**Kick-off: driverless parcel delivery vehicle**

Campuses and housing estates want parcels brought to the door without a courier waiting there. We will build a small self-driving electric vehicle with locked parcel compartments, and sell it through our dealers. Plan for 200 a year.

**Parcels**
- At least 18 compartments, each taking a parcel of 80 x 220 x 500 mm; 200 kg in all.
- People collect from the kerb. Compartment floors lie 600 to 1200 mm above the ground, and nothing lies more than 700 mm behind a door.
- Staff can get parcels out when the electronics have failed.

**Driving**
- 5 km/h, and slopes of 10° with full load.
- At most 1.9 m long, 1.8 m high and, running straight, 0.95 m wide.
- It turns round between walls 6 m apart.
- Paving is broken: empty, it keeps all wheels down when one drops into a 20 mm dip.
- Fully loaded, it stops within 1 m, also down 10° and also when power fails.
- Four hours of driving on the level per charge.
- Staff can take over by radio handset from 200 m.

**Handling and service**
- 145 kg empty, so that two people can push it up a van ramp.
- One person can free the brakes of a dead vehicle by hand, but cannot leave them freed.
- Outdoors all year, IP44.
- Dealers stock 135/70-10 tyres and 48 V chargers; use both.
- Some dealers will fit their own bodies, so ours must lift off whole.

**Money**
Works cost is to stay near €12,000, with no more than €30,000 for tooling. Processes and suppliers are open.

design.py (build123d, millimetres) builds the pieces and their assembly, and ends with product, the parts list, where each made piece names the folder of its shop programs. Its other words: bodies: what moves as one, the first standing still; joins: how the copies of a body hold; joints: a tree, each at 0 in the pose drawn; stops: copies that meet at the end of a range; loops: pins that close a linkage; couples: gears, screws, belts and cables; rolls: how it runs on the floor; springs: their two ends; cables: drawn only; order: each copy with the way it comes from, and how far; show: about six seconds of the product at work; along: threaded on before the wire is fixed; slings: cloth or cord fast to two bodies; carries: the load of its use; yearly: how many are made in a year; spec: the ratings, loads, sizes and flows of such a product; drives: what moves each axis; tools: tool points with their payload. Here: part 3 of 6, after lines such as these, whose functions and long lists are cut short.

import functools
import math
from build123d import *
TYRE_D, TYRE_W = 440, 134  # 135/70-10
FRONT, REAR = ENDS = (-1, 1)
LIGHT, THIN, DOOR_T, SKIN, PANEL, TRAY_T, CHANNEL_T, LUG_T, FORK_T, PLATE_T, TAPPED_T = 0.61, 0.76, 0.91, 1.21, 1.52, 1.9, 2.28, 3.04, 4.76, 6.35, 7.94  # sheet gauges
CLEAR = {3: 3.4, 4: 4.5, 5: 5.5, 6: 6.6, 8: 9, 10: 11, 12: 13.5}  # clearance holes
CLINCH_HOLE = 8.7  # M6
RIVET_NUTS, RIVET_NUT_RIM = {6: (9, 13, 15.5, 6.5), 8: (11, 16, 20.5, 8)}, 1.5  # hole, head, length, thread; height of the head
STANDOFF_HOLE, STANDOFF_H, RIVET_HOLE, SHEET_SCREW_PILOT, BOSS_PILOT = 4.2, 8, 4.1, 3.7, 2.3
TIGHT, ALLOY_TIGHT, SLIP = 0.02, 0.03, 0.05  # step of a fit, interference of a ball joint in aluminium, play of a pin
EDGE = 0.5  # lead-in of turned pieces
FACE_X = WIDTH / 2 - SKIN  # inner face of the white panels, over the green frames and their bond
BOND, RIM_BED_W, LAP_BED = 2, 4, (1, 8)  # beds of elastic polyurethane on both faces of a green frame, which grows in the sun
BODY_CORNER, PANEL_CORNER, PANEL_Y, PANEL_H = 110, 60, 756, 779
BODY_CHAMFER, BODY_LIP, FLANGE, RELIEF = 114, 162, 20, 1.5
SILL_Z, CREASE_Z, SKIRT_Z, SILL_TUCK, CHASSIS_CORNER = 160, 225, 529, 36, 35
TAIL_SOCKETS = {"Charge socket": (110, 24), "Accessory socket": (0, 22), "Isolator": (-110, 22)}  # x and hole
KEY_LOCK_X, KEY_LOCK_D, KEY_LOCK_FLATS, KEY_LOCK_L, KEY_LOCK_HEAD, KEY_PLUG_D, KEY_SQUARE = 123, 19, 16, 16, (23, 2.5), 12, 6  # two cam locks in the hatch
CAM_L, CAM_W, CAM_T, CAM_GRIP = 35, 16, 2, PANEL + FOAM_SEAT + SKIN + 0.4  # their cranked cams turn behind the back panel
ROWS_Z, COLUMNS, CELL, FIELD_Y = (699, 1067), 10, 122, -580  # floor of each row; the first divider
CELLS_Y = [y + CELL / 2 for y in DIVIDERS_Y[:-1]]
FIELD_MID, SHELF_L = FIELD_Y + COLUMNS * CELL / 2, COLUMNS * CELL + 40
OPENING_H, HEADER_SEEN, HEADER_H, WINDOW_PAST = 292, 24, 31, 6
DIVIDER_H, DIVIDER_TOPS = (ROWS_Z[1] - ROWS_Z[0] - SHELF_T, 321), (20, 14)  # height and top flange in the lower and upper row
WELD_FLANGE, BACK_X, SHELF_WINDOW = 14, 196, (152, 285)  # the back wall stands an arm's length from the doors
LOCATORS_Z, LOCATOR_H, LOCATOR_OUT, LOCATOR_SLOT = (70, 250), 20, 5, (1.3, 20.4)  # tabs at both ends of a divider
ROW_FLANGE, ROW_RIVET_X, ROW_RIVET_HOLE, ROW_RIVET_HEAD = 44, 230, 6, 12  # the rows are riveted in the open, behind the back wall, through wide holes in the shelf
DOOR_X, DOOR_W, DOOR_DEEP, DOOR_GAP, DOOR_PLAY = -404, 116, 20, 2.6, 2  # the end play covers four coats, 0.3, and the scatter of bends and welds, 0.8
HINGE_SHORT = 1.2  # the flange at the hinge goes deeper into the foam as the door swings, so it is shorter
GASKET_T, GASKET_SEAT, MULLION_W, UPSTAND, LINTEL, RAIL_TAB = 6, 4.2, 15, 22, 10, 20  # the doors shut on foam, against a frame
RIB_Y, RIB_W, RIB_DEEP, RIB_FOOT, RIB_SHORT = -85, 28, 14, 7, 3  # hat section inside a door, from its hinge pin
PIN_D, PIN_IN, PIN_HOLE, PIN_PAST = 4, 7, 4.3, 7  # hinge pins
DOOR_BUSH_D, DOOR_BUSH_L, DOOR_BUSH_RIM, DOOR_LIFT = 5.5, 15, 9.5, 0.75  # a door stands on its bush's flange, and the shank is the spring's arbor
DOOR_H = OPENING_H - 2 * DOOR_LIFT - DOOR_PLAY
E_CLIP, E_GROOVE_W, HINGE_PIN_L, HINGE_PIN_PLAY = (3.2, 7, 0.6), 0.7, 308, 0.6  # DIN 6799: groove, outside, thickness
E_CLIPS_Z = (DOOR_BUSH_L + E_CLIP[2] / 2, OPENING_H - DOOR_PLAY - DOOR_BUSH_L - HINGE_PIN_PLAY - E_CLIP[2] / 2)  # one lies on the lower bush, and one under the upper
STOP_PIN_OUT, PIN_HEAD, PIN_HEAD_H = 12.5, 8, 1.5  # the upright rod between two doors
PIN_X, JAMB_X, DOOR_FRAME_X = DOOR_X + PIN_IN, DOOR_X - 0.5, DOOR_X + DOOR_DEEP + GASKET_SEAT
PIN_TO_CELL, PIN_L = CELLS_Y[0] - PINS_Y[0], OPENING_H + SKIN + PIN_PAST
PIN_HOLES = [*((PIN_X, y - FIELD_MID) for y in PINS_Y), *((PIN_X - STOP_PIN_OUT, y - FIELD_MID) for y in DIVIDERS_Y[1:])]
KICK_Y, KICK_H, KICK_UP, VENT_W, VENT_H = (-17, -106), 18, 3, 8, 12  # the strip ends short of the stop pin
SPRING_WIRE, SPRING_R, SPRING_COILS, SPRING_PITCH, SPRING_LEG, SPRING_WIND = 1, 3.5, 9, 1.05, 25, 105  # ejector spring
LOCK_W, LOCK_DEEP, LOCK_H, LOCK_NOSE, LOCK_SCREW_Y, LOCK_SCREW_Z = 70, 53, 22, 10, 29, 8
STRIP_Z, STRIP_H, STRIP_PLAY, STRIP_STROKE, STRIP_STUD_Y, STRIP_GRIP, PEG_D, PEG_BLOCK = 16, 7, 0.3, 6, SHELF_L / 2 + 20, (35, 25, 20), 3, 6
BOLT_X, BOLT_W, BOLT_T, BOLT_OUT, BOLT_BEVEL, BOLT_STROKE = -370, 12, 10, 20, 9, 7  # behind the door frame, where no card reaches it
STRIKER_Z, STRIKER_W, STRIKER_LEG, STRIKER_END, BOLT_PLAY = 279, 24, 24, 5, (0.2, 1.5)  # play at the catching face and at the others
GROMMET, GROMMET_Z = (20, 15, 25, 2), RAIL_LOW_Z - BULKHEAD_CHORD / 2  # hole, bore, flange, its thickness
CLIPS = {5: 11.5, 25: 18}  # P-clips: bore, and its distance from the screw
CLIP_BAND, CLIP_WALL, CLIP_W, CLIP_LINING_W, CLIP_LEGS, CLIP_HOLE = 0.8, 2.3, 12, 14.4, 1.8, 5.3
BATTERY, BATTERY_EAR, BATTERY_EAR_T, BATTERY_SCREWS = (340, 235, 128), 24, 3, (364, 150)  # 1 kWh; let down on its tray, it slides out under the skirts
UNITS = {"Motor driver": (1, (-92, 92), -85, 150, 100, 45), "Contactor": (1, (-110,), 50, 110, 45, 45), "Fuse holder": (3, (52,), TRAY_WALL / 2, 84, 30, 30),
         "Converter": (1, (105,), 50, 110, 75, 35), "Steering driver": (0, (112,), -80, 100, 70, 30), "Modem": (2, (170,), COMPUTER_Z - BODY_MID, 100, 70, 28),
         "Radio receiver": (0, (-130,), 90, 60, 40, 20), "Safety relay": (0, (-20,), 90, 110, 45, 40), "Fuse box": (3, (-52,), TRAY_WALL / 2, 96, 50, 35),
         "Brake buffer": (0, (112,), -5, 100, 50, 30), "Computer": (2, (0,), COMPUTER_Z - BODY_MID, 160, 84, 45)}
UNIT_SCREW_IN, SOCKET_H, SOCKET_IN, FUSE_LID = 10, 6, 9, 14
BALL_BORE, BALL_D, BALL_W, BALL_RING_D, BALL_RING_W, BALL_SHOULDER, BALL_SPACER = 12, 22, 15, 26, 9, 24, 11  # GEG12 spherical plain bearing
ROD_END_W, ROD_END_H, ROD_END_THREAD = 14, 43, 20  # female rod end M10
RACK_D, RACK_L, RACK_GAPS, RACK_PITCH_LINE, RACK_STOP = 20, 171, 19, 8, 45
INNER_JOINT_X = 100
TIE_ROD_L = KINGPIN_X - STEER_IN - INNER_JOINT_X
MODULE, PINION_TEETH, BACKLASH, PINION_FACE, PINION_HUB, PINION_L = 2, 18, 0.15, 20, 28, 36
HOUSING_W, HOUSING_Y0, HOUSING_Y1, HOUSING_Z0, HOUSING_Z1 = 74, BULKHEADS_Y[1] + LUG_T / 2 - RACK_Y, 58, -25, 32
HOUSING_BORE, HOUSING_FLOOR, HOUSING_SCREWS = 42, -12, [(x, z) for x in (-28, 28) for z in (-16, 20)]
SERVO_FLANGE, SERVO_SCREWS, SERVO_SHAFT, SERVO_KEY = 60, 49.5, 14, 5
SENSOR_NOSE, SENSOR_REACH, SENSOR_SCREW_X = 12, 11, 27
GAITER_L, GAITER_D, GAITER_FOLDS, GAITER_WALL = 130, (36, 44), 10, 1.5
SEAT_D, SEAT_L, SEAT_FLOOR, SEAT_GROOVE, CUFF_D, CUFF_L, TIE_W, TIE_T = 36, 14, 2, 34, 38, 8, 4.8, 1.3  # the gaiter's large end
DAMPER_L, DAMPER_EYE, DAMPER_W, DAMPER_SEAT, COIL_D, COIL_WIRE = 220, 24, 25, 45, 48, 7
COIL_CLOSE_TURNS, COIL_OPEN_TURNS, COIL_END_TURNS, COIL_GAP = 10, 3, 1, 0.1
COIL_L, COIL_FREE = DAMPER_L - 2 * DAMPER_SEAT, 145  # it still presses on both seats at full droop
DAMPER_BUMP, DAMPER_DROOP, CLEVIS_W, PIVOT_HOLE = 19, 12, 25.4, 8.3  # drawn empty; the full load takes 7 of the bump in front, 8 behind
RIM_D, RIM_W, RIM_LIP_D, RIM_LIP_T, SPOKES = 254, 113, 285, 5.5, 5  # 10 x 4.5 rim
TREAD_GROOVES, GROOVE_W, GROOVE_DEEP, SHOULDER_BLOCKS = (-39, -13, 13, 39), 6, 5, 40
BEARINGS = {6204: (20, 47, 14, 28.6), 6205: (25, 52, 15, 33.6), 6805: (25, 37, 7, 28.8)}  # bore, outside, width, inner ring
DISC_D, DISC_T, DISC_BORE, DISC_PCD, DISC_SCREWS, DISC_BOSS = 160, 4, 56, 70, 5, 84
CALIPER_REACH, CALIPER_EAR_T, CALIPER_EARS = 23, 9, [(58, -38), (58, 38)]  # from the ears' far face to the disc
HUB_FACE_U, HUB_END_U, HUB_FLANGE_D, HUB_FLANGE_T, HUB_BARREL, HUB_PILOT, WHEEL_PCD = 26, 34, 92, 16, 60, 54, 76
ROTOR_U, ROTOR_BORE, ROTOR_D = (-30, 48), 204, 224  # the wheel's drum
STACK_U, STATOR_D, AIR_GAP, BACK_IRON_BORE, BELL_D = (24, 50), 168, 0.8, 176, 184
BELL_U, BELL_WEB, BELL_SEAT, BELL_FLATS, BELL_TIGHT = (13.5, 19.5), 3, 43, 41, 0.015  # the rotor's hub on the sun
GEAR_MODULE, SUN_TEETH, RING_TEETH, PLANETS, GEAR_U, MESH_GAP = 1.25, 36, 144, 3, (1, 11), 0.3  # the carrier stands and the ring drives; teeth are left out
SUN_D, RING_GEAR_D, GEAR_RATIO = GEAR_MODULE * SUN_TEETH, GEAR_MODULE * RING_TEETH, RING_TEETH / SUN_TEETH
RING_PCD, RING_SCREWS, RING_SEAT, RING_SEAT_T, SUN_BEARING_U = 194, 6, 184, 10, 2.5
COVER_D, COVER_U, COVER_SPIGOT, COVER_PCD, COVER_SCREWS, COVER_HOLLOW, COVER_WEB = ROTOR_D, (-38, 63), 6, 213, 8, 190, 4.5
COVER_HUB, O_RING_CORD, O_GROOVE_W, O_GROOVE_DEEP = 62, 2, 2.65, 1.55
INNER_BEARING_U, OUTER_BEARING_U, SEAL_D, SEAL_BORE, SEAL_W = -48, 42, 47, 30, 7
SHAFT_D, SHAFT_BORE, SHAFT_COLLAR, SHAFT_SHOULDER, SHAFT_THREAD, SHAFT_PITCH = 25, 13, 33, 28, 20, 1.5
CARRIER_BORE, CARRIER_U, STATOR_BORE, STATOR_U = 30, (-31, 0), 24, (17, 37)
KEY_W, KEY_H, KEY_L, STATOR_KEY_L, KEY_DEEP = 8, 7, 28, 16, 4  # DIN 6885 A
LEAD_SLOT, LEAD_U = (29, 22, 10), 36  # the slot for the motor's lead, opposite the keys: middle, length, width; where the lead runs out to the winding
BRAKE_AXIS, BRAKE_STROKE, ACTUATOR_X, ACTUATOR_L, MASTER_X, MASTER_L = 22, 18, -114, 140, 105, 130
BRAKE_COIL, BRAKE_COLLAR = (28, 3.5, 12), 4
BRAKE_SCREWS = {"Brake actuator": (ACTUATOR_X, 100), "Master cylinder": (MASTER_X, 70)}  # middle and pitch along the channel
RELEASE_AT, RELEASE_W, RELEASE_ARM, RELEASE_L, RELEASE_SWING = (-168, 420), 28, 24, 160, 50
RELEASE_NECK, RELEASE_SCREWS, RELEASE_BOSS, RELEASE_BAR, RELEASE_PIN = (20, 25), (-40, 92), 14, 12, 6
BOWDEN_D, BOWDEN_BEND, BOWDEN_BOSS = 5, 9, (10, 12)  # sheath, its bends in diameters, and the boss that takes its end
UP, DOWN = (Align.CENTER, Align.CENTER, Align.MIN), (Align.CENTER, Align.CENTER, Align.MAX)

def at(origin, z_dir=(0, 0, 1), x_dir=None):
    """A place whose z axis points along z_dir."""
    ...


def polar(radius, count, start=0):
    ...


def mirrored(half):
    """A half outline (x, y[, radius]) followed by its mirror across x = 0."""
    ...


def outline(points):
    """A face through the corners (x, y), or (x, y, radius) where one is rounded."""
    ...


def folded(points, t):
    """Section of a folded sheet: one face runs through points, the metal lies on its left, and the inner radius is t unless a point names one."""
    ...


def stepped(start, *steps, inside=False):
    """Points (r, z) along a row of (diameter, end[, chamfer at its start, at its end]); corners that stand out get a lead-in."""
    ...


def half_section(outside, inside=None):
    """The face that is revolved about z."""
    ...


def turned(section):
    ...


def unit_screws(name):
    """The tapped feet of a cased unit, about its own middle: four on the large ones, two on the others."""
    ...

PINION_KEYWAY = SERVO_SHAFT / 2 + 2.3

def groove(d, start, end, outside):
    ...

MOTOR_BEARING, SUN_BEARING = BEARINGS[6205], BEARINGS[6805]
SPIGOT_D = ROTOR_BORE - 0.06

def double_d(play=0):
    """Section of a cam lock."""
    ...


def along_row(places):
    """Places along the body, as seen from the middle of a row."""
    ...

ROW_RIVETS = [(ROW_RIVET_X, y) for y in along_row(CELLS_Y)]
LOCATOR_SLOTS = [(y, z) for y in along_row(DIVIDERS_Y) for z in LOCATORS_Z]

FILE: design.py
def door_frame(row):
    """Stands behind the doors of a row: a sill against the rain, a seat for the gasket, and a wall before the locks' leads."""
    with BuildPart() as frame:
        extrude(Plane.XZ * folded([(DOOR_FRAME_X, DIVIDER_H[row]), (DOOR_FRAME_X, 0), (DOOR_FRAME_X + SKIN + WELD_FLANGE, 0)], SKIN), SHELF_L / 2, both=True)
        with BuildSketch(Plane.YZ.offset(DOOR_FRAME_X)):
            with Locations([(y, UPSTAND) for y in along_row(CELLS_Y)]):
                RectangleRounded(CELL - MULLION_W, OPENING_H - LINTEL - UPSTAND, 3, align=(Align.CENTER, Align.MIN))
            with Locations([(y, OPENING_H + SKIN + LOCK_H / 2) for y in along_row(CELLS_Y)]):
                Rectangle(LOCK_W + 1, LOCK_H + 1)  # each lock fills its own window
            with Locations(LOCATOR_SLOTS):
                Rectangle(*LOCATOR_SLOT)
        extrude(amount=SKIN, mode=Mode.SUBTRACT)
    return frame.part


def make_lower_door_frame():
    return door_frame(0)


def make_upper_door_frame():
    return door_frame(1)


def back_wall(row):
    """Keeps the parcels within reach, and braces the row fore and aft."""
    with BuildPart() as wall:
        extrude(Plane.XZ * folded([(BACK_X + (WELD_FLANGE if row else ROW_FLANGE), DIVIDER_H[row]), (BACK_X, DIVIDER_H[row]), (BACK_X, 0), (BACK_X + WELD_FLANGE, 0)], LIGHT), SHELF_L / 2, both=True)
        with BuildSketch(Plane.YZ.offset(BACK_X)):
            with Locations(LOCATOR_SLOTS):
                Rectangle(*LOCATOR_SLOT)
        extrude(amount=LIGHT, mode=Mode.SUBTRACT)
        if not row:
            with Locations([(x, y, DIVIDER_H[row]) for x, y in ROW_RIVETS]):
                Hole(RIVET_HOLE / 2, 5)
    return wall.part


def make_lower_back_wall():
    return back_wall(0)


def make_upper_back_wall():
    return back_wall(1)


def make_door_gasket():
    """A comb of soft foam for the tops and sides of ten doors; below, the water runs off to the gutter."""
    with BuildPart() as gasket:
        with BuildSketch():
            Rectangle(COLUMNS * CELL, OPENING_H, align=(Align.CENTER, Align.MIN))
            with GridLocations(CELL, 0, COLUMNS, 1):
                RectangleRounded(CELL - MULLION_W + 1, 2 * (OPENING_H - LINTEL) + 1, 3, mode=Mode.SUBTRACT)
        extrude(amount=GASKET_T)
    return gasket.part


def make_door_jamb():
    """Closes the gap between the door frame and the white side; it lies on y = 0."""
    with BuildPart() as jamb:
        extrude(folded([(0.2 - FACE_X, WINDOW_PAST + 1), (JAMB_X, 0), (DOOR_FRAME_X, 0), (DOOR_FRAME_X, WELD_FLANGE)], THIN), OPENING_H / 2 - 0.5, both=True)
    return jamb.part


def make_locker_top():
    with BuildPart() as top:
        with BuildSketch():
            RectangleRounded(BACK_X + WELD_FLANGE - DOOR_FRAME_X, SHELF_L, 3, align=(Align.MIN, Align.CENTER))
        extrude(amount=LIGHT)
    return top.part


def make_lock_rail():
    """Header over a row of doors: a trough for the locks and their leads, with a tab on the door frame between each two. Its underside is z = 0."""
    with BuildPart() as rail:
        extrude(Plane.XZ * folded([(-FACE_X, HEADER_H), (-FACE_X, 0), (DOOR_FRAME_X, 0), (DOOR_FRAME_X, RAIL_TAB)], SKIN), SHELF_L / 2, both=True)
        with Locations([(DOOR_FRAME_X, y, 0) for y in along_row(CELLS_Y)]):
            Box(2 * (2 * SKIN + RELIEF), LOCK_W + 6, 2 * RAIL_TAB, mode=Mode.SUBTRACT)
        with BuildSketch(Plane.YZ.offset(-FACE_X)):  # an ear for the release strip's stud
            with Locations((SHELF_L / 2, SKIN + STRIP_Z)):
                SlotCenterToCenter(2 * STRIP_STUD_Y - SHELF_L, STRIP_GRIP[2])
            with Locations((STRIP_STUD_Y, SKIN + STRIP_Z)):
                Circle(1.5, mode=Mode.SUBTRACT)
        extrude(amount=SKIN)
        with Locations(PIN_HOLES):
            Hole(PIN_HOLE / 2, 5)
        with Locations([at((-FACE_X, y + end * LOCK_SCREW_Y, SKIN + LOCK_SCREW_Z), (1, 0, 0)) for y in along_row(CELLS_Y) for end in ENDS]):
            Hole(CLEAR[4] / 2, 5)
    return rail.part

def make_release_strip():
    """Lies on x = 0 along y, with a slot for each lock's peg and a bent grip at the rear."""
    beyond, grip, wide = STRIP_GRIP
    start, shoulder, end = along_row(CELLS_Y)[0] - LOCK_W / 2, STRIP_STUD_Y - STRIP_STROKE - wide / 2, STRIP_STUD_Y + beyond
    half = [(start, STRIP_H / 2, 2), (shoulder - wide, STRIP_H / 2), (shoulder, wide / 2), (end + 1, wide / 2)]
    with BuildPart() as strip:
        extrude(folded([(grip, end), (0, end), (0, start)], PANEL), wide / 2, both=True)
        extrude(Plane.YZ * outline(half + [(p[0], -p[1], *p[2:]) for p in reversed(half)]), grip, mode=Mode.INTERSECT)
        with BuildSketch(Plane.YZ):
            with Locations([(y, 0) for y in along_row(CELLS_Y)]):
                SlotCenterToCenter(1, CLEAR[PEG_D])
            with Locations((STRIP_STUD_Y - STRIP_STROKE / 2, 0)):
                SlotCenterToCenter(STRIP_STROKE, CLEAR[3])
        extrude(amount=PANEL, mode=Mode.SUBTRACT)
    return strip.part


def make_door():
    """A folded pan about its hinge pin, z; it shuts toward +x, with the edges of its flanges in the gasket."""
    t, face, back = DOOR_T, -PIN_IN, DOOR_DEEP - PIN_IN
    hinge, free, corner, leg_way = PIN_IN, PIN_IN - DOOR_W, 2 * DOOR_T + 0.2, DOOR_T + 3 * SPRING_WIRE
    with BuildPart() as door:
        extrude(Pos(0, hinge - corner, 0) * (Plane.XZ * folded([(back, DOOR_H), (face, DOOR_H), (face, 0), (back, 0)], t)), DOOR_W - 2 * corner, dir=(0, -1, 0))
        fillet(door.edges().filter_by(Axis.Z).group_by(Axis.X)[-1].group_by(Axis.Y)[-1], 5)  # these corners swing past the foam
        extrude(Pos(0, 0, corner) * folded([(back, free), (face, free), (face, 0)][::-1], t), DOOR_H - 2 * corner)
        extrude(Pos(0, 0, leg_way) * folded([(back - HINGE_SHORT, hinge), (face, hinge), (face, 0)], t), DOOR_H - corner - leg_way)  # swings over the spring's leg
        Hole(DOOR_BUSH_D / 2, DOOR_H)
        with BuildSketch(Plane.YZ.offset(face)):
            with Locations((PIN_TO_CELL, KICK_UP + 2 + VENT_H / 2)):
                SlotOverall(VENT_H, VENT_W, rotation=90)
        extrude(amount=t, mode=Mode.SUBTRACT)
    return door.part


def make_striker():
    """Reaches from the door's inner face, x = 0, through the door frame to the bolt; its top is z = 0."""
    catch = BOLT_X + BOLT_T / 2 + BOLT_PLAY[0] - DOOR_X - DOOR_T
    with BuildPart() as striker:
        extrude(Plane.XZ * folded([(catch + STRIKER_END, 0), (0, 0), (0, -STRIKER_LEG)], TRAY_T), STRIKER_W / 2, both=True)
        fillet(striker.edges().filter_by(Axis.Z).group_by(Axis.X)[-1], 4)
        with BuildSketch():
            with Locations((catch, 0)):
                RectangleRounded(BOLT_T + sum(BOLT_PLAY), BOLT_W + 2 * BOLT_PLAY[1], 1, align=(Align.MAX, Align.CENTER))
        extrude(amount=-TRAY_T, mode=Mode.SUBTRACT)
    return striker.part


def make_door_rib():
    """Makes a closed box of the door, which is latched at the top only and would twist; its feet lie on x = 0."""
    half = [(RIB_W / 2 + RIB_FOOT, 0), (RIB_W / 2 - LIGHT, 0), (RIB_W / 2 - LIGHT, RIB_DEEP - LIGHT)]
    with BuildPart() as rib:
        extrude(folded([(x, y) for y, x in mirrored(half)], LIGHT), DOOR_H / 2 - RIB_SHORT, both=True)
    return rib.part


def make_kick_strip():
    """About the door's vent; x runs toward the free edge."""
    with BuildPart() as strip:
        with BuildSketch():
            with Locations((PIN_TO_CELL - sum(KICK_Y) / 2, KICK_H / 2)):
                RectangleRounded(KICK_Y[0] - KICK_Y[1], KICK_H, 1)
            with Locations((0, 2 + VENT_H / 2)):
                SlotOverall(VENT_H, VENT_W, rotation=90, mode=Mode.SUBTRACT)
        extrude(amount=SKIN)
    return strip.part


HINGE_ROD = (stepped((sum(E_CLIPS_Z) - HINGE_PIN_L) / 2, (PIN_D, (sum(E_CLIPS_Z) + HINGE_PIN_L) / 2)), None)


def make_hinge_pin():
    """Alike at both ends, and held by two clips inside its door; z = 0 is the shelf. With the upper clip off, it is pushed up out of the shelf;
    the open door's foot then swings out over the sill, and door and pin drop out together."""
    with BuildPart() as pin:
        revolve(half_section(*HINGE_ROD), Axis.Z)
        for z in E_CLIPS_Z:
            revolve(groove(E_CLIP[0], z - E_GROOVE_W / 2, z + E_GROOVE_W / 2, PIN_D), Axis.Z, mode=Mode.SUBTRACT)
    return pin.part


def make_stop_pin():
    """Hangs by its head, which is bonded into the lock rail."""
    with BuildPart() as pin:
        Cylinder(PIN_D / 2, PIN_L, align=DOWN)
        Cylinder(PIN_HEAD / 2, PIN_HEAD_H, align=UP)
    return pin.part


def leg_angle(reach):
    """How far a spring leg is splayed for its tip to touch a wall that far from the pin."""
    return math.degrees(math.asin((reach - SPRING_WIRE / 2) / math.hypot(SPRING_LEG, SPRING_R)) - math.atan2(SPRING_R, SPRING_LEG))


SPRING_FROM, SPRING_TO = leg_angle(DOOR_FRAME_X - PIN_X), 180 - leg_angle(PIN_IN - DOOR_T)
SPRING_SWEEP = 360 * SPRING_COILS + SPRING_TO - SPRING_FROM
SPRING_H = SPRING_PITCH * SPRING_SWEEP / 360 + SPRING_WIRE
# Root and direction of the leg on the frame's sill and of the leg on the door
SPRING_LEGS = [(Vector(*polar(SPRING_R, 1, angle)[0], z), Vector(*polar(1, 1, angle + turn)[0], 0))
               for angle, turn, z in ((SPRING_FROM, -90, SPRING_WIRE / 2), (SPRING_TO, 90, SPRING_H - SPRING_WIRE / 2))]


def make_door_spring():
    with BuildPart() as spring:
        Cylinder(SPRING_R + SPRING_WIRE / 2 + 0.01, SPRING_H, align=UP)
        Hole(SPRING_R - SPRING_WIRE / 2 - 0.01)
        for root, way in SPRING_LEGS:
            with Locations(Location(Plane(root, z_dir=way))):
                Cylinder(SPRING_WIRE / 2 - 0.01, SPRING_LEG, align=UP)
    return spring.part


# ================================================================ bought parts

CAP_HEAD = {4: 7, 5: 8.5, 6: 10, 8: 13, 10: 16, 12: 18}
HEX_KEY = {3: 2.5, 4: 3, 5: 4, 6: 5, 8: 6, 10: 8, 12: 10}
SPANNER = {3: 5.5, 4: 7, 5: 8, 6: 10, 8: 13, 10: 16, 16: 24, 20: 30}
LOCK_NUT = {3: (2.4, 4), 4: (3.2, 5), 5: (4.7, 6.2), 8: (6.8, 9.2), 10: (8.4, 11.4), 16: (14.8, 19.6), 20: (18, 24)}  # hexagon, overall
WASHERS = {5: (5.3, 10, 1), 6: (6.4, 18, 1.6), 8: (8.4, 16, 1.6), 12: (13, 37, 3), 16: (17, 30, 3), 20: (21, 37, 3)}


def hexagon(across):
    with BuildSketch() as sketch:
        RegularPolygon(across / 2, 6, major_radius=False)
    return sketch.sketch


@functools.cache
def make_cap_screw(d, length):  # ISO 4762
    with BuildPart() as screw:
        Cylinder(d / 2, length, align=DOWN)
        Cylinder(CAP_HEAD[d] / 2, d, align=UP)
        extrude(Pos(0, 0, d) * hexagon(HEX_KEY[d]), -0.55 * d, mode=Mode.SUBTRACT)
    return screw.part


@functools.cache
def make_button_screw(d, length):  # ISO 7380
    head, height = {3: 5.7, 4: 7.6, 5: 9.5, 6: 10.5}[d], 0.55 * d
    with BuildPart() as screw:
        revolve(half_section([(d / 2, -length), (d / 2, 0), (head / 2, 0), (head / 2, 0.15 * height), (0.44 * head, 0.45 * height), (0.2 * head, height)]), Axis.Z)
        extrude(Pos(0, 0, height) * hexagon({3: 2, 4: 2.5, 5: 3, 6: 4}[d]), -0.6 * height, mode=Mode.SUBTRACT)
    return screw.part


@functools.cache
def make_hex_bolt(d, length):  # ISO 4017 and ISO 4014
    with BuildPart() as bolt:
        Cylinder(d / 2, length, align=DOWN)
        extrude(hexagon(SPANNER[d]), {8: 5.3, 10: 6.4}[d])
    return bolt.part


def make_flange_bolt(length):  # DIN 6921, M6
    with BuildPart() as bolt:
        revolve(half_section([(3, -length), (3, 0), (7.1, 0), (7.1, 1.1), (5, 2)]), Axis.Z)
        extrude(hexagon(SPANNER[6]), 6.6)
    return bolt.part


@functools.cache
def make_tapping_screw(d, length):
    head, height = 1.9 * d, 0.83 * d
    with BuildPart() as screw:
        revolve(half_section([(0.1 * d, -length), (d / 2, 0.8 * d - length), (d / 2, 0), (head / 2, 0), (head / 2, 0.58 * height), (head / 3, height)]), Axis.Z)
        with Locations([Pos(0, 0, height) * Rot(0, 0, turn) for turn in (0, 90)]):
            Box(d, 0.2 * d, height, mode=Mode.SUBTRACT)
    return screw.part


def make_set_screw(d, length):  # ISO 4026
    with BuildPart() as screw:
        Cylinder(d / 2, length, align=DOWN)
        extrude(hexagon(d / 2), -0.45 * d, mode=Mode.SUBTRACT)
    return screw.part


@functools.cache
def make_lock_nut(d):  # ISO 7040
    with BuildPart() as nut:
        extrude(hexagon(SPANNER[d]), LOCK_NUT[d][0])
        Cylinder(0.46 * SPANNER[d], LOCK_NUT[d][1], align=UP)
        Hole(d / 2)
    return nut.part


def make_thin_nut(d):  # ISO 4035
    with BuildPart() as nut:
        extrude(hexagon(SPANNER[d]), d / 2)
        Hole(d / 2)
    return nut.part


def make_sleeve(bore, outside, length):
    with BuildPart() as sleeve:
        Cylinder(outside / 2, length, align=UP)
        Hole(bore / 2)
    return sleeve.part


def make_rod(d, length):
    return turned((stepped(0, (d, length, d / 20, d / 20)), None))


def make_e_clip():  # DIN 6799, open toward +x
    seat, outside, t = E_CLIP
    with BuildPart() as clip:
        with BuildSketch():
            Circle(outside / 2)
            Circle(seat / 2, mode=Mode.SUBTRACT)
            Rectangle(outside, 0.85 * seat, align=(Align.MIN, Align.CENTER), mode=Mode.SUBTRACT)
        extrude(amount=t)
    return clip.part


def make_knurled_nut():  # DIN 466, M3
    return turned((stepped(0, (6, 3.9, 0, 0), (12, 6.9, 0.2, 0.2)), [(1.5, 0), (1.5, 6.9)]))


def make_clinch_nut():  # M6
    return turned((stepped(-0.9, (CLINCH_HOLE, 0, 0, 0), (11, 4, 0, 0)), [(3, -0.9), (3, 4)]))


def make_rivet_nut(d):
    hole, head, length, thread = RIVET_NUTS[d]
    foot = RIVET_NUT_RIM - length
    return turned((stepped(foot, (hole, 0, 0.4, 0), (head, RIVET_NUT_RIM, 0, 0)), [(d / 2, foot), (d / 2, foot + thread), (0.6 * d, foot + thread), (0.6 * d, RIVET_NUT_RIM)]))


def make_blind_rivet(grip, head=8.4):
    return turned(([(2.1, -grip - 4), (2.9, -grip - 1.6), (2.9, -grip), (2, -grip), (2, 0), (head / 2, 0), (head / 2, 0.6), (1.2, 1.7)], None))


def make_grommet():
    """The plate lies from z = 0 down."""
    hole, bore, flange, lip = GROMMET
    with BuildPart() as grommet:
        with Locations((0, 0, lip / 2), (0, 0, -LUG_T - lip / 2)):
            Cylinder(flange / 2, lip)
        fillet(grommet.edges().filter_by(GeomType.CIRCLE), 0.4 * lip)
        Cylinder(hole / 2, LUG_T, align=DOWN)
        Hole(bore / 2)
    return grommet.part


def make_clip_band(bore):
    """A P-clip stands on z = 0; what it holds runs along y."""
    middle, leg = bore / 2 + CLIP_WALL, CLIPS[bore] + CLIP_W / 2
    with BuildPart() as band:
        with BuildSketch(Plane.XZ):
            Rectangle(leg, CLIP_LEGS, align=Align.MIN)
            with Locations((0, middle)):
                Circle(middle)
                Circle(middle - CLIP_BAND, mode=Mode.SUBTRACT)
            with Locations((0, CLIP_BAND)):
                Rectangle(leg, CLIP_LEGS - 2 * CLIP_BAND, align=Align.MIN, mode=Mode.SUBTRACT)
        extrude(amount=CLIP_W / 2, both=True)
        fillet(band.edges().filter_by(Axis.Z).group_by(Axis.X)[-1], 0.4 * CLIP_W)
        with Locations((CLIPS[bore], 0)):
            Cylinder(CLIP_HOLE / 2, 2 * CLIP_LEGS, mode=Mode.SUBTRACT)
    return band.part


def make_clip_lining(bore):
    with BuildPart() as lining:
        with Locations(at((0, 0, bore / 2 + CLIP_WALL), (0, 1, 0))):
            Cylinder(bore / 2 + CLIP_WALL - CLIP_BAND, CLIP_LINING_W)
            Hole(bore / 2)
    return lining.part


def make_cable_tie():
    with BuildPart() as tie:
        Cylinder(CUFF_D / 2 + TIE_T, TIE_W)
        with Locations((CUFF_D / 2, 0)):
            Box(5.5, 8, TIE_W + 1, align=(Align.MIN, Align.CENTER, Align.CENTER))
        Hole(CUFF_D / 2)
    return tie.part


def make_flanged_bush(bore, d, length, rim, rim_t):
    return turned((stepped(rim_t - length, (d, 0, 0.5, 0), (rim, rim_t, 0, 0.2)), stepped(rim_t - length, (bore, rim_t, 0, 0.3), inside=True)))


def make_bearing_inner(size):
    bore, _, width, race = BEARINGS[size]
    return turned((stepped(0, (race, width, 0, 0)), stepped(0, (bore, width, 0.3, 0.3), inside=True)))


def make_bearing_outer(size):
    _, outside, width, race = BEARINGS[size]
    return turned((stepped(0, (outside, width, 0.3, 0.3)), stepped(0, (race + 0.6, width, 0, 0), inside=True)))


def make_shaft_seal():
    r, out, w = SEAL_BORE / 2, SEAL_D / 2, SEAL_W
    with BuildPart() as seal:
        revolve(Plane.XZ * outline([(out - 0.6, 0), (out, 0.7), (out, w - 0.7), (out - 0.6, w), (out - 2.2, w), (out - 2.2, 2), (r + 2.2, 2), (r + 2.5, w - 0.4), (r + 1.6, w - 0.4),
                                    (r, 0.72 * w), (r + 1.4, 1.5), (r, 0.5), (r + 1.5, 0)]), Axis.Z)
    return seal.part


def make_o_ring():
    with BuildPart() as seal:
        Torus(SPIGOT_D / 2 - O_GROOVE_DEEP + O_RING_CORD / 2, O_RING_CORD / 2)
    return seal.part


def make_key(length):
    with BuildPart() as key:
        with BuildSketch(Plane.YZ):
            SlotOverall(length, KEY_W, rotation=90)
        extrude(amount=KEY_H)
    return key.part


def make_joint_ball(d, bore, width):
    with BuildPart() as ball:
        Sphere(d / 2)
        Box(2 * d, 2 * d, width, mode=Mode.INTERSECT)
        Hole(bore / 2)
    return ball.part


def make_joint_ring():
    with BuildPart() as race:
        revolve(half_section(stepped(-BALL_RING_W / 2, (BALL_RING_D, BALL_RING_W / 2, 0.3, 0.3))), Axis.Z)
        Sphere(BALL_D / 2 + 0.03, mode=Mode.SUBTRACT)
    return race.part


def make_rod_end_body():
    """The eye's bore is z; the tapped shank points along -x."""
    with BuildPart() as body:
        Cylinder(13, 10.5)
        fillet(body.edges().filter_by(GeomType.CIRCLE), 1.5)
        with Locations(at((-ROD_END_H, 0, 0), (1, 0, 0))):
            Cylinder(7.5, ROD_END_H - 14, align=UP)
            Cylinder(5, ROD_END_H - 10, align=UP)
        extrude(at((-ROD_END_H, 0, 0), (1, 0, 0)) * hexagon(17), 6.5)
        with Locations(at((-ROD_END_H, 0, 0), (1, 0, 0))):
            Cylinder(5, ROD_END_THREAD, align=UP, mode=Mode.SUBTRACT)
        Sphere(19.05 / 2 + 0.03, mode=Mode.SUBTRACT)
    return body.part


SOCKET_SEAT, SOCKET_STUD, TIE_ROD_TIP, TIE_ROD_THREAD = RACK_L / 2 - INNER_JOINT_X, 14, TIE_ROD_L - ROD_END_H + 16, 32


def make_inner_joint_socket():
    """Axial ball joint of a tie rod, about the ball's centre; z points to the wheel. Its shoulder is the rack's hard stop."""
    with BuildPart() as socket:
        revolve(half_section(stepped(SOCKET_SEAT - SOCKET_STUD, (10, SOCKET_SEAT), (26, 5, EDGE, 2))), Axis.Z)
        Sphere(9.03, mode=Mode.SUBTRACT)
        with GridLocations(30, 0, 2, 1):
            Box(8, 30, 14, mode=Mode.SUBTRACT)  # spanner flats
    return socket.part


def make_tie_rod():
    with BuildPart() as rod:
        Sphere(9)
        revolve(half_section([(4, 0), (4, 14), (5, 18), (5, TIE_ROD_TIP)]), Axis.Z)
        extrude(Pos(0, 0, TIE_ROD_TIP - TIE_ROD_THREAD) * hexagon(11), -10)
    return rod.part


def make_bed(outside, inside):
    """A bead of adhesive between two outlines, pressed down to the bond's thickness."""
    with BuildPart() as bed:
        with BuildSketch():
            add(outside)
            add(inside, mode=Mode.SUBTRACT)
        extrude(amount=BOND)
    return bed.part


def skirt_edge(e, foot):
    """Outline of both skirts above their crease, drawn in by e."""
    return outline(mirrored([(PANEL_Y - e, foot), (PANEL_Y - e, SKIRT_Z - e, 10 + e)]))


def make_rack_gaiter():
    """Its large cuff lies in the seat's groove, from z = 0, and its small one on the tie rod."""
    (low, high), cuff, lip = (d / 2 for d in GAITER_D), GAITER_L - 8, SEAT_L - SEAT_FLOOR
    folds = [(high if k % 2 else low, lip + 4 + (cuff - lip - 13) * k / (2 * GAITER_FOLDS)) for k in range(2 * GAITER_FOLDS + 1)]
    outside = [(CUFF_D / 2, 0), (CUFF_D / 2, CUFF_L - 1), (SEAT_D / 2 + 2, CUFF_L), (SEAT_D / 2 + 2, lip), *folds, (8, cuff), (8, GAITER_L)]
    inside = [(SEAT_GROOVE / 2 - 0.2, 0), (SEAT_GROOVE / 2 - 0.2, CUFF_L), (SEAT_D / 2, CUFF_L), (SEAT_D / 2, lip), *((r - GAITER_WALL, z) for r, z in folds), (5, cuff), (5, GAITER_L)]
    return turned((outside, inside))


SERVO_TIP, SERVO_H = -PINION_FACE / 2 - HOUSING_Z1, 188


def make_servo_case():
    """Servo with planetary reducer; its flange stands on z = 0 and the shaft points down."""
    with BuildPart() as case:
        with BuildSketch():
            RectangleRounded(SERVO_FLANGE, SERVO_FLANGE, 5)
        extrude(amount=8)
        revolve(half_section(stepped(-4, (HOUSING_BORE - SLIP, 0), (54, 72))), Axis.Z)
        with BuildSketch(Plane.XY.offset(72)):
            RectangleRounded(40, 40, 5)
        extrude(amount=SERVO_H - 72)
        with Locations((0, 20, SERVO_H - 25)):
            Box(20, 16, 22)  # socket
        with GridLocations(SERVO_SCREWS, SERVO_SCREWS, 2, 2):
            Hole(CLEAR[5] / 2, 8)
        revolve(half_section(stepped(-4, (SERVO_SHAFT + 3.1, 8, 0, 0), (24.1, 20.1, 0, 0))), Axis.Z, mode=Mode.SUBTRACT)
    return case.part


def make_servo_shaft():
    with BuildPart() as shaft:
        revolve(half_section(stepped(SERVO_TIP, (SERVO_SHAFT - TIGHT, SERVO_TIP + PINION_L), (SERVO_SHAFT + 3, 8.05, 0, 0), (24, 20, 0, 0))), Axis.Z)
        with BuildSketch(Plane.YZ):
            with Locations((0, SERVO_TIP + PINION_L / 2)):
                SlotOverall(25, SERVO_KEY - TIGHT, rotation=90)
        extrude(amount=PINION_KEYWAY - 0.3)
    return shaft.part


def make_angle_sensor():
    """Its flange lies under z = 0, and its nose looks up the pinion's bore at the magnet."""
    with BuildPart() as sensor:
        with BuildSketch():
            SlotOverall(2 * SENSOR_SCREW_X + 12, 14)
        extrude(amount=-4)
        revolve(half_section(stepped(-16, (32, 0, 2, 0), (SENSOR_NOSE, SENSOR_REACH))), Axis.Z)
        with GridLocations(2 * SENSOR_SCREW_X, 0, 2, 1):
            Hole(CLEAR[4] / 2)
    return sensor.part


PISTON_Z, PISTON_H, TUBE_TOP = 95, 10, 140


def damper_eye():
    with BuildPart() as eye:
        Cylinder(DAMPER_EYE / 2, DAMPER_W - 5, rotation=(0, 90, 0))
        Cylinder(7, DAMPER_W, rotation=(0, 90, 0))
        with Locations((0, 0, DAMPER_EYE / 2 - 4)):
            Cylinder(8, DAMPER_SEAT - DAMPER_EYE / 2, align=UP)
        with Locations((0, 0, DAMPER_SEAT)):
            Cylinder(COIL_D / 2 + 1, 5, align=DOWN)
        Cylinder(4.05, CLEVIS_W, rotation=(0, 90, 0), mode=Mode.SUBTRACT)
    return eye.part


def make_damper_body():
    """Coil-over damper along z from its lower eye, whose pin is x."""
    with BuildPart() as body:
        add(damper_eye())
        revolve(half_section(stepped(DAMPER_SEAT, (COIL_D - 2 * COIL_WIRE - 1, DAMPER_SEAT + 6), (28, TUBE_TOP))), Axis.Z)
        revolve(half_section(stepped(PISTON_Z - DAMPER_BUMP, (22.1, PISTON_Z + PISTON_H + DAMPER_DROOP, 0, 0), (10.1, TUBE_TOP, 0, 0))), Axis.Z, mode=Mode.SUBTRACT)
    return body.part


def make_damper_rod():
    with BuildPart() as rod:
        add(Pos(0, 0, DAMPER_L) * Rot(180, 0, 0) * damper_eye())
        revolve(half_section(stepped(PISTON_Z, (22, PISTON_Z + PISTON_H, 0, 0), (10, DAMPER_L - DAMPER_SEAT - 6, 0, 0), (COIL_D - 2 * COIL_WIRE - 1, DAMPER_L - DAMPER_SEAT))), Axis.Z)
    return rod.part


def coil_spring(outside, wire, turns, start, length):
    with BuildPart() as spring:
        with BuildLine() as coil:
            Helix(length / turns, length, (outside - wire) / 2, center=(0, 0, start))
        with BuildSketch(Plane(coil.line @ 0, z_dir=coil.line % 0)):
            Circle(wire / 2)
        sweep(is_frenet=True)
        with Locations((0, 0, start)):
            Box(2 * outside, 2 * outside, length, align=UP, mode=Mode.INTERSECT)  # ground ends
    return spring.part


def make_damper_spring():
    """Wound at two pitches, with the close turns on the lower seat."""
    radius, close = (COIL_D - COIL_WIRE) / 2, COIL_WIRE + COIL_GAP
    wide = (COIL_L - (COIL_CLOSE_TURNS + 2 * COIL_END_TURNS) * close) / COIL_OPEN_TURNS
    pitches = [close] * (COIL_END_TURNS + COIL_CLOSE_TURNS) + [wide] * COIL_OPEN_TURNS + [close] * COIL_END_TURNS
    with BuildPart() as spring:
        with BuildLine():
            for k, pitch in enumerate(pitches):
                Helix(pitch, pitch, radius, center=(0, 0, DAMPER_SEAT + sum(pitches[:k])))
        with BuildSketch(Plane.XZ):
            with Locations((radius, DAMPER_SEAT)):
                Circle(COIL_WIRE / 2)
        sweep(is_frenet=True)
        with Locations((0, 0, DAMPER_SEAT)):
            Box(2 * COIL_D, 2 * COIL_D, COIL_L, align=UP, mode=Mode.INTERSECT)  # ground ends
    return spring.part


def make_tyre():
    bead, lip, r, half = RIM_D / 2, RIM_LIP_D / 2, TYRE_D / 2, TYRE_W / 2
    outside = [(bead, RIM_W / 2 - 9), (bead, RIM_W / 2), (lip + 0.5, RIM_W / 2), (lip + 1.5, half - 3, 2), (lip + 25, half, 60), (r - 2, half - 1, 17), (r, half / 3)]
    inside = [(r - 12, half - 8, 14), (lip + 14, half - 7, 10), (lip + 4, RIM_W / 2 - 9, 10)]
    with BuildPart() as tyre:
        revolve(Plane.XZ * outline([*outside, *((p[0], -p[1], *p[2:]) for p in outside[::-1] + inside[::-1]), *inside]), Axis.Z)
        for u in TREAD_GROOVES:
            revolve(groove(TYRE_D - 2 * GROOVE_DEEP, u - GROOVE_W / 2, u + GROOVE_W / 2, TYRE_D), Axis.Z, mode=Mode.SUBTRACT)
        for u in (TREAD_GROOVES[0], TREAD_GROOVES[-1]):
            with BuildSketch(Plane.XY.offset(u)):
                with PolarLocations(r + 1, SHOULDER_BLOCKS, start_angle=180 / SHOULDER_BLOCKS):
                    Rectangle(2 * GROOVE_DEEP, GROOVE_W)
            extrude(amount=math.copysign(half, u), mode=Mode.SUBTRACT)
    return tyre.part


def rim_barrel(well, start, end):
    """Section of a drop-centre rim whose well, of that radius, runs from start to end."""
    bead, lip, w, t = RIM_D / 2, RIM_LIP_D / 2, RIM_W / 2, RIM_LIP_T
    return Plane.XZ * outline([(lip, -w - t, 2), (lip, -w), (bead, -w), (bead, start - 16), (well, start), (well, end), (bead, end + 14), (bead, w), (lip, w), (lip, w + t, 2),
                               (bead, w + t, 4), (bead - 4, w + t - 4, 6), (bead - 4, end + 16), (well - 4, end + 2), (well - 4, start - 2), (bead - 4, start - 18), (bead - 4, -w - t, 4)])


WHEEL_SEAT_U = HUB_FACE_U + 10


def make_front_rim():
    bead, cap = RIM_D / 2, HUB_END_U + 10
    with BuildPart() as rim:
        revolve(Plane.XZ * outline([(0, cap), (HUB_PILOT / 2 + 0.05, cap), (HUB_PILOT / 2 + 0.05, HUB_FACE_U), (HUB_FLANGE_D / 2 + 4, HUB_FACE_U), (bead - 2, RIM_W / 2 - 14),
                                    (bead - 2, RIM_W / 2), (85, RIM_W / 2 + 1, 120), (26, cap + 3, 20), (20, cap + 6, 6), (0, cap + 6)]), Axis.Z)
        with BuildSketch():  # windows between the spokes
            with PolarLocations(0, SPOKES, start_angle=180 / SPOKES):
                add(outline([(38, 0, 9), (bead - 17, -50, 8), (bead + 4, 0, 100), (bead - 17, 50, 8)]))
        extrude(amount=TYRE_W, mode=Mode.SUBTRACT)
        revolve(rim_barrel(113, -6, 20), Axis.Z)
        with Locations([(x, y, WHEEL_SEAT_U) for x, y in polar(WHEEL_PCD / 2, SPOKES, 180)]):
            Cylinder(7.5, TYRE_W, align=UP, mode=Mode.SUBTRACT)
            Hole(CLEAR[8] / 2)
    return rim.part


def make_rotor_rim():
    with BuildPart() as rim:
        revolve(rim_barrel(ROTOR_D / 2 + 3, -14, 24), Axis.Z)
        bore = stepped(ROTOR_U[0], (ROTOR_BORE, GEAR_U[0] - RING_SEAT_T, 1, 0), (RING_SEAT, GEAR_U[0]), (ROTOR_BORE, ROTOR_U[1], 0, 1), inside=True)
        revolve(half_section(stepped(ROTOR_U[0], (ROTOR_D, ROTOR_U[1])), bore), Axis.Z)
        with PolarLocations(COVER_PCD / 2, COVER_SCREWS):
            Hole(CLEAR[5] / 2)
        with PolarLocations(RING_PCD / 2, RING_SCREWS):
            Hole(2)  # tapped M4
    return rim.part


def make_ring_gear():
    """Its shield keeps the grease on the teeth, and lets the tips of the sun's teeth pass."""
    shield = GEAR_U[1] + 0.5
    with BuildPart() as gear:
        revolve(half_section(stepped(GEAR_U[0], (SPIGOT_D, GEAR_U[1]), (RING_SEAT, shield + 0.5, 0, 0)),
                             stepped(GEAR_U[0], (RING_GEAR_D, shield), (SUN_D + 2 * GEAR_MODULE + 1, shield + 0.5, 0, 0), inside=True)), Axis.Z)
        with PolarLocations(RING_PCD / 2, RING_SCREWS):
            Hole(CLEAR[4] / 2)
    return gear.part


def keyway(bore):
    return Box(bore / 2 + KEY_H - KEY_DEEP + 0.3, KEY_W, TYRE_W, align=(Align.MIN, Align.CENTER, Align.CENTER), mode=Mode.PRIVATE)


def make_planet_carrier():
    orbit, planet = (RING_GEAR_D + SUN_D) / 4, (RING_GEAR_D - SUN_D) / 4 - MESH_GAP
    with BuildPart() as carrier:
        with BuildSketch(Plane.XY.offset(CARRIER_U[1])):
            with PolarLocations(orbit / 2, PLANETS):
                SlotCenterToCenter(orbit, 26)
        extrude(amount=-6)
        revolve(half_section(stepped(CARRIER_U[0], (CARRIER_BORE + 14, CARRIER_U[1], EDGE, 0))), Axis.Z)
        with Locations([(x, y, GEAR_U[1]) for x, y in polar(orbit, PLANETS)]):
            Cylinder(planet, GEAR_U[1] - GEAR_U[0], align=DOWN)
            Cylinder(planet - 6, 7, align=DOWN, mode=Mode.SUBTRACT)
            Cylinder(12, GEAR_U[1] - CARRIER_U[1], align=DOWN)
        Hole(CARRIER_BORE / 2)
        add(keyway(CARRIER_BORE), mode=Mode.SUBTRACT)
    return carrier.part


def bell_seat(tight=0):
    with BuildSketch() as seat:
        Circle((BELL_SEAT + tight) / 2)
        Rectangle(BELL_FLATS, BELL_D, mode=Mode.INTERSECT)
    return seat.sketch


def make_sun_gear():
    with BuildPart() as sun:
        revolve(half_section(stepped(GEAR_U[0], (SUN_D, BELL_U[0], EDGE, 0))), Axis.Z)
        extrude(Pos(0, 0, BELL_U[0]) * bell_seat(BELL_TIGHT), BELL_U[1] - BELL_U[0])
        chamfer(sun.edges().group_by(Axis.Z)[-1], EDGE)
        revolve(half_section(stepped(GEAR_U[0], (SUN_BEARING[1] - 3, SUN_BEARING_U, 0, 0), (SUN_BEARING[1] - TIGHT, BELL_U[1]), inside=True)), Axis.Z, mode=Mode.SUBTRACT)
    return sun.part


POLES, SLOTS = 40, 36


def make_back_iron():
    """The rotor's steel bell: it closes the magnets' flux, and drives the sun by two flats."""
    web = BELL_U[0] + BELL_WEB
    with BuildPart() as bell:
        revolve(half_section(stepped(BELL_U[0], (BELL_D, web, 2, 0), (BELL_SEAT + 12, BELL_U[1]))), Axis.Z)
        revolve(half_section(stepped(web, (BELL_D, STACK_U[1], 0, EDGE)), stepped(web, (BACK_IRON_BORE, STACK_U[1], 0, 0), inside=True)), Axis.Z)
        extrude(bell_seat(), STACK_U[1], mode=Mode.SUBTRACT)
        with PolarLocations((BACK_IRON_BORE + BELL_SEAT + 12) / 4, 6):
            Hole(22)
    return bell.part


def make_rotor_magnets():
    with BuildPart() as magnets:
        with BuildSketch(Plane.XY.offset(STACK_U[0])):
            Circle(BACK_IRON_BORE / 2)
            Circle(STATOR_D / 2 + AIR_GAP, mode=Mode.SUBTRACT)
            with PolarLocations(STATOR_D / 2 + AIR_GAP, POLES):
                Rectangle(5, 1, mode=Mode.SUBTRACT)
        extrude(amount=STACK_U[1] - STACK_U[0])
    return magnets.part


YOKE_D, WINDING_D, WINDING_OUT, STATOR_HUB, STATOR_WEB = 110, (122, 162), 6, 42, 5


def make_stator_core():
    with BuildPart() as core:
        with BuildSketch(Plane.XY.offset(STACK_U[0])):
            Circle(STATOR_D / 2)
            Circle(YOKE_D / 2, mode=Mode.SUBTRACT)
            with PolarLocations(STATOR_D / 2, SLOTS):
                Rectangle(7, 2.5, mode=Mode.SUBTRACT)
        extrude(amount=STACK_U[1] - STACK_U[0])
        spider = stepped(STATOR_U[0], (SHAFT_SHOULDER, BELL_U[1] + 1, 0, 0), (STATOR_HUB, STACK_U[0], EDGE, 0), (YOKE_D + 1, STACK_U[0] + STATOR_WEB, 0, 0), (STATOR_HUB, STATOR_U[1], 0, EDGE))
        revolve(half_section(spider, stepped(STATOR_U[0], (STATOR_BORE, STATOR_U[1], 0.1, EDGE), inside=True)), Axis.Z)
        with PolarLocations((YOKE_D + STATOR_HUB) / 4, 6, start_angle=30):
            Hole(11)
        add(keyway(STATOR_BORE), mode=Mode.SUBTRACT)
        notch = [(0, STATOR_U[0] + 1), (-STATOR_HUB / 2 - 1, STACK_U[0] + STATOR_WEB + 1), (-STATOR_HUB / 2 - 1, STATOR_U[1]), (0, STATOR_U[1])]
        extrude(Plane.XZ * outline(notch), LEAD_SLOT[2] / 2, both=True, mode=Mode.SUBTRACT)  # for the lead
    return core.part


def make_end_winding():
    low, high = (d / 2 for d in WINDING_D)
    with BuildPart() as winding:
        revolve(Plane.XZ * outline([(low, 0), (high, 0), (high, WINDING_OUT, 5), (low, WINDING_OUT, 5)]), Axis.Z)
    return winding.part


def make_brake_disc():
    with BuildPart() as disc:
        with BuildSketch():
            Circle(DISC_D / 2)
            Circle(DISC_BORE / 2, mode=Mode.SUBTRACT)
            with PolarLocations(DISC_PCD / 2, DISC_SCREWS, start_angle=180):
                Circle(CLEAR[6] / 2, mode=Mode.SUBTRACT)
            with PolarLocations(50, 10):
                Circle(6, mode=Mode.SUBTRACT)
        extrude(amount=DISC_T)
    return disc.part


CALIPER_R, CALIPER_W, CALIPER_OUT, PARKING_MOTOR = (57, 94), 54, 15, (26, 42)
PARKING_RELEASE = (sum(CALIPER_R) / 2 + 5 + PARKING_MOTOR[0] / 2 + BOWDEN_BOSS[1], BOWDEN_BOSS[0] - CALIPER_REACH - PARKING_MOTOR[1])  # where its release cable ends

def make_caliper(parking):
    """Opposed-piston caliper toward +x of the wheel's axis; the disc lies from z = 0 to DISC_T."""
    with BuildPart() as caliper:
        with BuildSketch(Plane.XY.offset(-CALIPER_REACH)):
            with Locations((sum(CALIPER_R) / 2, 0)):
                RectangleRounded(CALIPER_R[1] - CALIPER_R[0], CALIPER_W, 10)
        extrude(amount=CALIPER_REACH + DISC_T + CALIPER_OUT)
        with BuildSketch(Plane.XY.offset(-CALIPER_REACH)):
            for x, y in CALIPER_EARS:
                SlotCenterPoint((x + 7, y / 1.3), (x, y), 18)
        extrude(amount=CALIPER_EAR_T)
        with Locations((0, 0, DISC_T / 2)):
            Cylinder(DISC_D / 2 + 2, DISC_T + 0.6, mode=Mode.SUBTRACT)  # between the pads
        with Locations((sum(CALIPER_R) / 2 + 5, 0, -CALIPER_REACH)):
            Cylinder(PARKING_MOTOR[0] / 2 if parking else 6, PARKING_MOTOR[1] if parking else 12, align=DOWN)  # parking motor, or the hose union
        if parking:
            with Locations(at((PARKING_RELEASE[0], 0, PARKING_RELEASE[1]), (1, 0, 0))):
                Cylinder(BOWDEN_BOSS[0] / 2, 2 * BOWDEN_BOSS[1], align=DOWN)
        with Locations(CALIPER_EARS):
            Hole((CLEAR[8] if parking else 8) / 2)
    return caliper.part


def feet(name, depth=12):
    return [(end * BRAKE_SCREWS[name][1] / 2, 0, 0) for end in ENDS], depth


def make_actuator_case():
    """Stands on z = 0 and pushes along +x."""
    with BuildPart() as case:
        Box(ACTUATOR_L, 40, 2 * BRAKE_AXIS, align=UP)
        fillet(case.edges().filter_by(Axis.X).group_by(Axis.Z)[-1], 6)
        with Locations((-ACTUATOR_L / 2 + 12, 0, 0)):
            Box(24, 40, 4 * BRAKE_AXIS - 6, align=UP)  # gear case
        with Locations(at((-ACTUATOR_L / 2 + 24, 0, 3 * BRAKE_AXIS - 4), (1, 0, 0))):
            Cylinder(19, 85, align=UP)  # motor
        with Locations(at((-ACTUATOR_L / 2, 0, BRAKE_AXIS), (1, 0, 0))):
            Cylinder(BOWDEN_BOSS[0] / 2, BOWDEN_BOSS[1], align=DOWN)
        with Locations(at((0, 0, BRAKE_AXIS), (1, 0, 0))):
            Cylinder(6.05, ACTUATOR_L / 2, align=UP, mode=Mode.SUBTRACT)
            Cylinder(8.05, 15 + BRAKE_STROKE, align=UP, mode=Mode.SUBTRACT)
        with Locations(feet("Brake actuator")[0]):
            Cylinder(3, 12, align=UP, mode=Mode.SUBTRACT)
    return case.part


PISTON_X = MASTER_X - MASTER_L / 2 - BRAKE_STROKE - 14  # open end of the master cylinder's piston
PUSH_PIN_X = PISTON_X + 6
BRAKE_SEATS_X = (ACTUATOR_X + ACTUATOR_L / 2, PISTON_X - BRAKE_COLLAR)  # of the spring, on the case and on the rod's collar


def make_actuator_rod():
    with BuildPart() as rod:
        revolve(half_section(stepped(0, (16, 15, 0, 0), (12, BRAKE_SEATS_X[1] - ACTUATOR_X - 5), (BRAKE_COIL[0] - 2 * BRAKE_COIL[1] - 1, BRAKE_SEATS_X[1] - ACTUATOR_X),
                                     (BRAKE_COIL[0] + 2, PISTON_X - ACTUATOR_X), (8, PISTON_X - ACTUATOR_X + 12))), Axis.Z)
        with Locations(at((0, 0, PUSH_PIN_X - ACTUATOR_X), (1, 0, 0))):
            Hole(2)
    return rod.part


def make_actuator_spring():
    return coil_spring(*BRAKE_COIL, 0, BRAKE_SEATS_X[1] - BRAKE_SEATS_X[0])


def make_master_cylinder():
    with BuildPart() as body:
        Box(MASTER_L, 28, BRAKE_AXIS + 14, align=UP)
        fillet(body.edges().filter_by(Axis.X).group_by(Axis.Z)[-1], 10)
        with BuildSketch(Plane.XY.offset(BRAKE_AXIS + 13)):
            RectangleRounded(80, 28, 10)
        extrude(amount=32)  # reservoir, with a chamber for each circuit
        with Locations((0, 0, BRAKE_AXIS + 45)):
            Cylinder(12, 8, align=UP)
        with Locations(at((-MASTER_L / 2, 0, BRAKE_AXIS), (1, 0, 0))):
            Cylinder(7.03, 45 + BRAKE_STROKE, align=UP, mode=Mode.SUBTRACT)
        with Locations(feet("Master cylinder")[0]):
            Cylinder(3, 12, align=UP, mode=Mode.SUBTRACT)
    return body.part


def make_master_piston():
    with BuildPart() as piston:
        Cylinder(7, MASTER_X - MASTER_L / 2 + 45 - PISTON_X, align=UP)
        Cylinder(4.05, 13, align=UP, mode=Mode.SUBTRACT)
        with Locations(at((0, 0, PUSH_PIN_X - PISTON_X), (1, 0, 0))):
            Hole(2)
    return piston.part


def make_brake_tee():
    with BuildPart() as tee:
        Box(34, 20, 26, align=UP)
        with Locations((0, 0, 26)):
            Cylinder(9, 30, align=UP)  # pressure sensor
        Cylinder(3, 12, align=UP, mode=Mode.SUBTRACT)
    return tee.part


RELEASE_PIVOT = (0, -RELEASE_ARM, RELEASE_BOSS + RELEASE_BAR / 2)


def make_release_bracket():
    """Stands on z = 0, y up; its neck takes the three sheaths and the switch, and its two bosses are the lever's stops."""
    low, high = RELEASE_SCREWS
    with BuildPart() as bracket:
        with BuildSketch():
            with Locations((0, (low + high) / 2)):
                RectangleRounded(RELEASE_W, high - low + 18, 6)
        extrude(amount=6)
        with Locations((0, -RELEASE_ARM)):
            with GridLocations((RELEASE_W + RELEASE_BAR + 0.2) / 2, 0, 2, 1):
                Box((RELEASE_W - RELEASE_BAR - 0.2) / 2, 16, RELEASE_BOSS + RELEASE_BAR + 2, align=UP)
        fillet(bracket.edges().filter_by(Axis.X).group_by(Axis.Z)[-1], 6)
        with Locations(at(RELEASE_PIVOT, (1, 0, 0))):
            Cylinder(RELEASE_PIN / 2 - SLIP, RELEASE_W)
        Cylinder(RELEASE_NECK[0] / 2, RELEASE_NECK[1], align=DOWN)
        with Locations([(0, y) for y in RELEASE_SCREWS]):
            Cylinder(7, RELEASE_BOSS, align=UP)
            Hole(3)
    return bracket.part


def make_release_lever():
    """About its pin, x; the cables' yoke and the return spring are left out"""
    with BuildPart() as lever:
        with BuildSketch(Plane.YZ):
            SlotCenterPoint((RELEASE_L / 2, 0), (0, 0), RELEASE_BAR)
            SlotCenterPoint(polar(RELEASE_ARM / 2, 1, 180 - RELEASE_SWING)[0], (0, 0), RELEASE_BAR)  # heel
        extrude(amount=RELEASE_BAR / 2, both=True)
        with Locations(at((0, RELEASE_L, -3), (1, 0, 0))):
            Cylinder(10, 80)  # grip
        fillet(lever.edges().group_by(Axis.X)[0] + lever.edges().group_by(Axis.X)[-1], 3)
        with Locations(at((0, 0, 0), (1, 0, 0))):
            Hole(RELEASE_PIN / 2)
    return lever.part


def make_battery():
    with BuildPart() as pack:
        Box(*BATTERY, align=UP)
        fillet(pack.edges().filter_by(Axis.Z), 10)
        Box(BATTERY[0] + 2 * BATTERY_EAR, BATTERY[1] - 24, BATTERY_EAR_T, align=UP)
        with Locations([(x, BATTERY[1] / 2 - 25, BATTERY[2]) for x in (-60, 0, 60)]):
            Cylinder(11, 14, align=UP)  # keyed sockets: plus, data and minus
        with BuildSketch(Plane.XY.offset(BATTERY[2] - 30)):  # a handle at each end
            with GridLocations(BATTERY[0], 0, 2, 1):
                RectangleRounded(76, 120, 14)
                RectangleRounded(60, 100, 8, mode=Mode.SUBTRACT)
        extrude(amount=14)
        with GridLocations(*BATTERY_SCREWS, 2, 2):
            Hole(CLEAR[6] / 2, 5)
    return pack.part


def socket_row(name):
    """A unit's keyed sockets stand on its top, or, where that is a lid, on its upper edge."""
    width, height = UNITS[name][4:]
    return at((0, width / 2, SOCKET_IN), (0, 1, 0), (-1, 0, 0)) if UNITS[name][0] == 3 else Pos(0, width / 2 - SOCKET_IN, height)


def make_cased_unit(name):
    length, width, height = UNITS[name][3:]
    with BuildPart() as unit:
        Box(length, width, height, align=UP)
        fillet(unit.edges().filter_by(Axis.Z), 4)
        if name in ("Motor driver", "Converter", "Steering driver", "Computer"):
            with Locations((0, -8, height)):
                with GridLocations(9, 0, int(length / 9) - 1, 1):
                    Box(5, width - 28, 16, mode=Mode.SUBTRACT)  # cooling fins
        if UNITS[name][0] == 3:
            with BuildSketch(Plane.XY.offset(height)):  # the lid over the fuses
                RectangleRounded(length + 3, width + 3, 5.5)
            extrude(amount=-FUSE_LID)
        with Locations(socket_row(name)):
            Box(length - 24, 12, SOCKET_H, align=UP)
        with Locations(unit_screws(name)):
            Cylinder(2, 10, align=UP, mode=Mode.SUBTRACT)
    return unit.part


def make_panel_part(d, head, proud, deep):
    """A switch or socket for a round hole: its collar stands on z = 0."""
    return turned((stepped(-deep, (d - 2, -14, 1, 0), (d, 0, 0, 0), (head, proud, 0, min(proud / 2, 3))), None))


def make_panel_nut(d):
    with BuildPart() as nut:
        extrude(hexagon(d + 5), 4)
        Hole(d / 2)
    return nut.part


def make_isolator():
    with BuildPart() as switch:
        add(make_panel_part(TAIL_SOCKETS["Isolator"][1], 40, 8, 45))
        with Locations((0, 0, 8)):
            Box(9, 38, 18, align=UP)
    return switch.part


def make_stop_button():
    with BuildPart() as button:
        revolve(Plane.XZ * outline([(0, -47), (10, -47), (10, -13), (11, -13), (11, 0), (14.75, 0), (14.75, 11, 1), (9, 11), (9, 20), (20, 20, 1.5), (20, 39, 9), (0, 39)]), Axis.Z)
    return button.part


def make_key_lock():
    """Its head stands on z = 0; a quadrant inside it stops the plug's lug."""
    head, proud = KEY_LOCK_HEAD
    with BuildPart() as housing:
        revolve(half_section(stepped(0, (head, proud, 0, 1.5))), Axis.Z)
        extrude(double_d(), -KEY_LOCK_L)
        Hole(KEY_PLUG_D / 2 + SLIP)
        with BuildSketch(Plane.XY.offset(-KEY_LOCK_L / 2)):
            Circle(KEY_PLUG_D / 2 + 1.2)
            with Locations((-1, -1)):
                Rectangle(KEY_PLUG_D, KEY_PLUG_D, align=Align.MIN, mode=Mode.INTERSECT)
        extrude(amount=2 + SLIP, both=True, mode=Mode.SUBTRACT)
    return housing.part


CAM_SEAT = KEY_LOCK_L + 0.2  # behind the hatch's face


def make_key_plug():
    with BuildPart() as plug:
        revolve(half_section(stepped(-CAM_SEAT, (KEY_PLUG_D, KEY_LOCK_HEAD[1], 0, 0.3))), Axis.Z)
        with Locations((KEY_PLUG_D / 2, 0, -KEY_LOCK_L / 2)):
            Box(2, 2, 4)
        with Locations((0, 0, -CAM_SEAT)):
            Box(KEY_SQUARE, KEY_SQUARE, CAM_T - 0.2, align=DOWN)
        with Locations((0, 0, KEY_LOCK_HEAD[1])):
            Box(2, 8, 6, align=DOWN, mode=Mode.SUBTRACT)  # keyhole
        with Locations((0, 0, -CAM_SEAT - CAM_T)):
            Cylinder(2, 12, align=UP, mode=Mode.SUBTRACT)
    return plug.part


def make_key_cam():
    with BuildPart() as cam:
        extrude(Plane.XZ * folded([(CAM_L, -CAM_GRIP), (CAM_L / 2, -CAM_GRIP), (CAM_L / 2, -CAM_SEAT), (-CAM_W / 2, -CAM_SEAT)], CAM_T), CAM_W / 2, both=True)
        ends = cam.edges().filter_by(Axis.Z).group_by(Axis.X)
        fillet(ends[0] + ends[-1], 5)
        Box(KEY_SQUARE + SLIP, KEY_SQUARE + SLIP, 4 * KEY_LOCK_L, mode=Mode.SUBTRACT)
    return cam.part
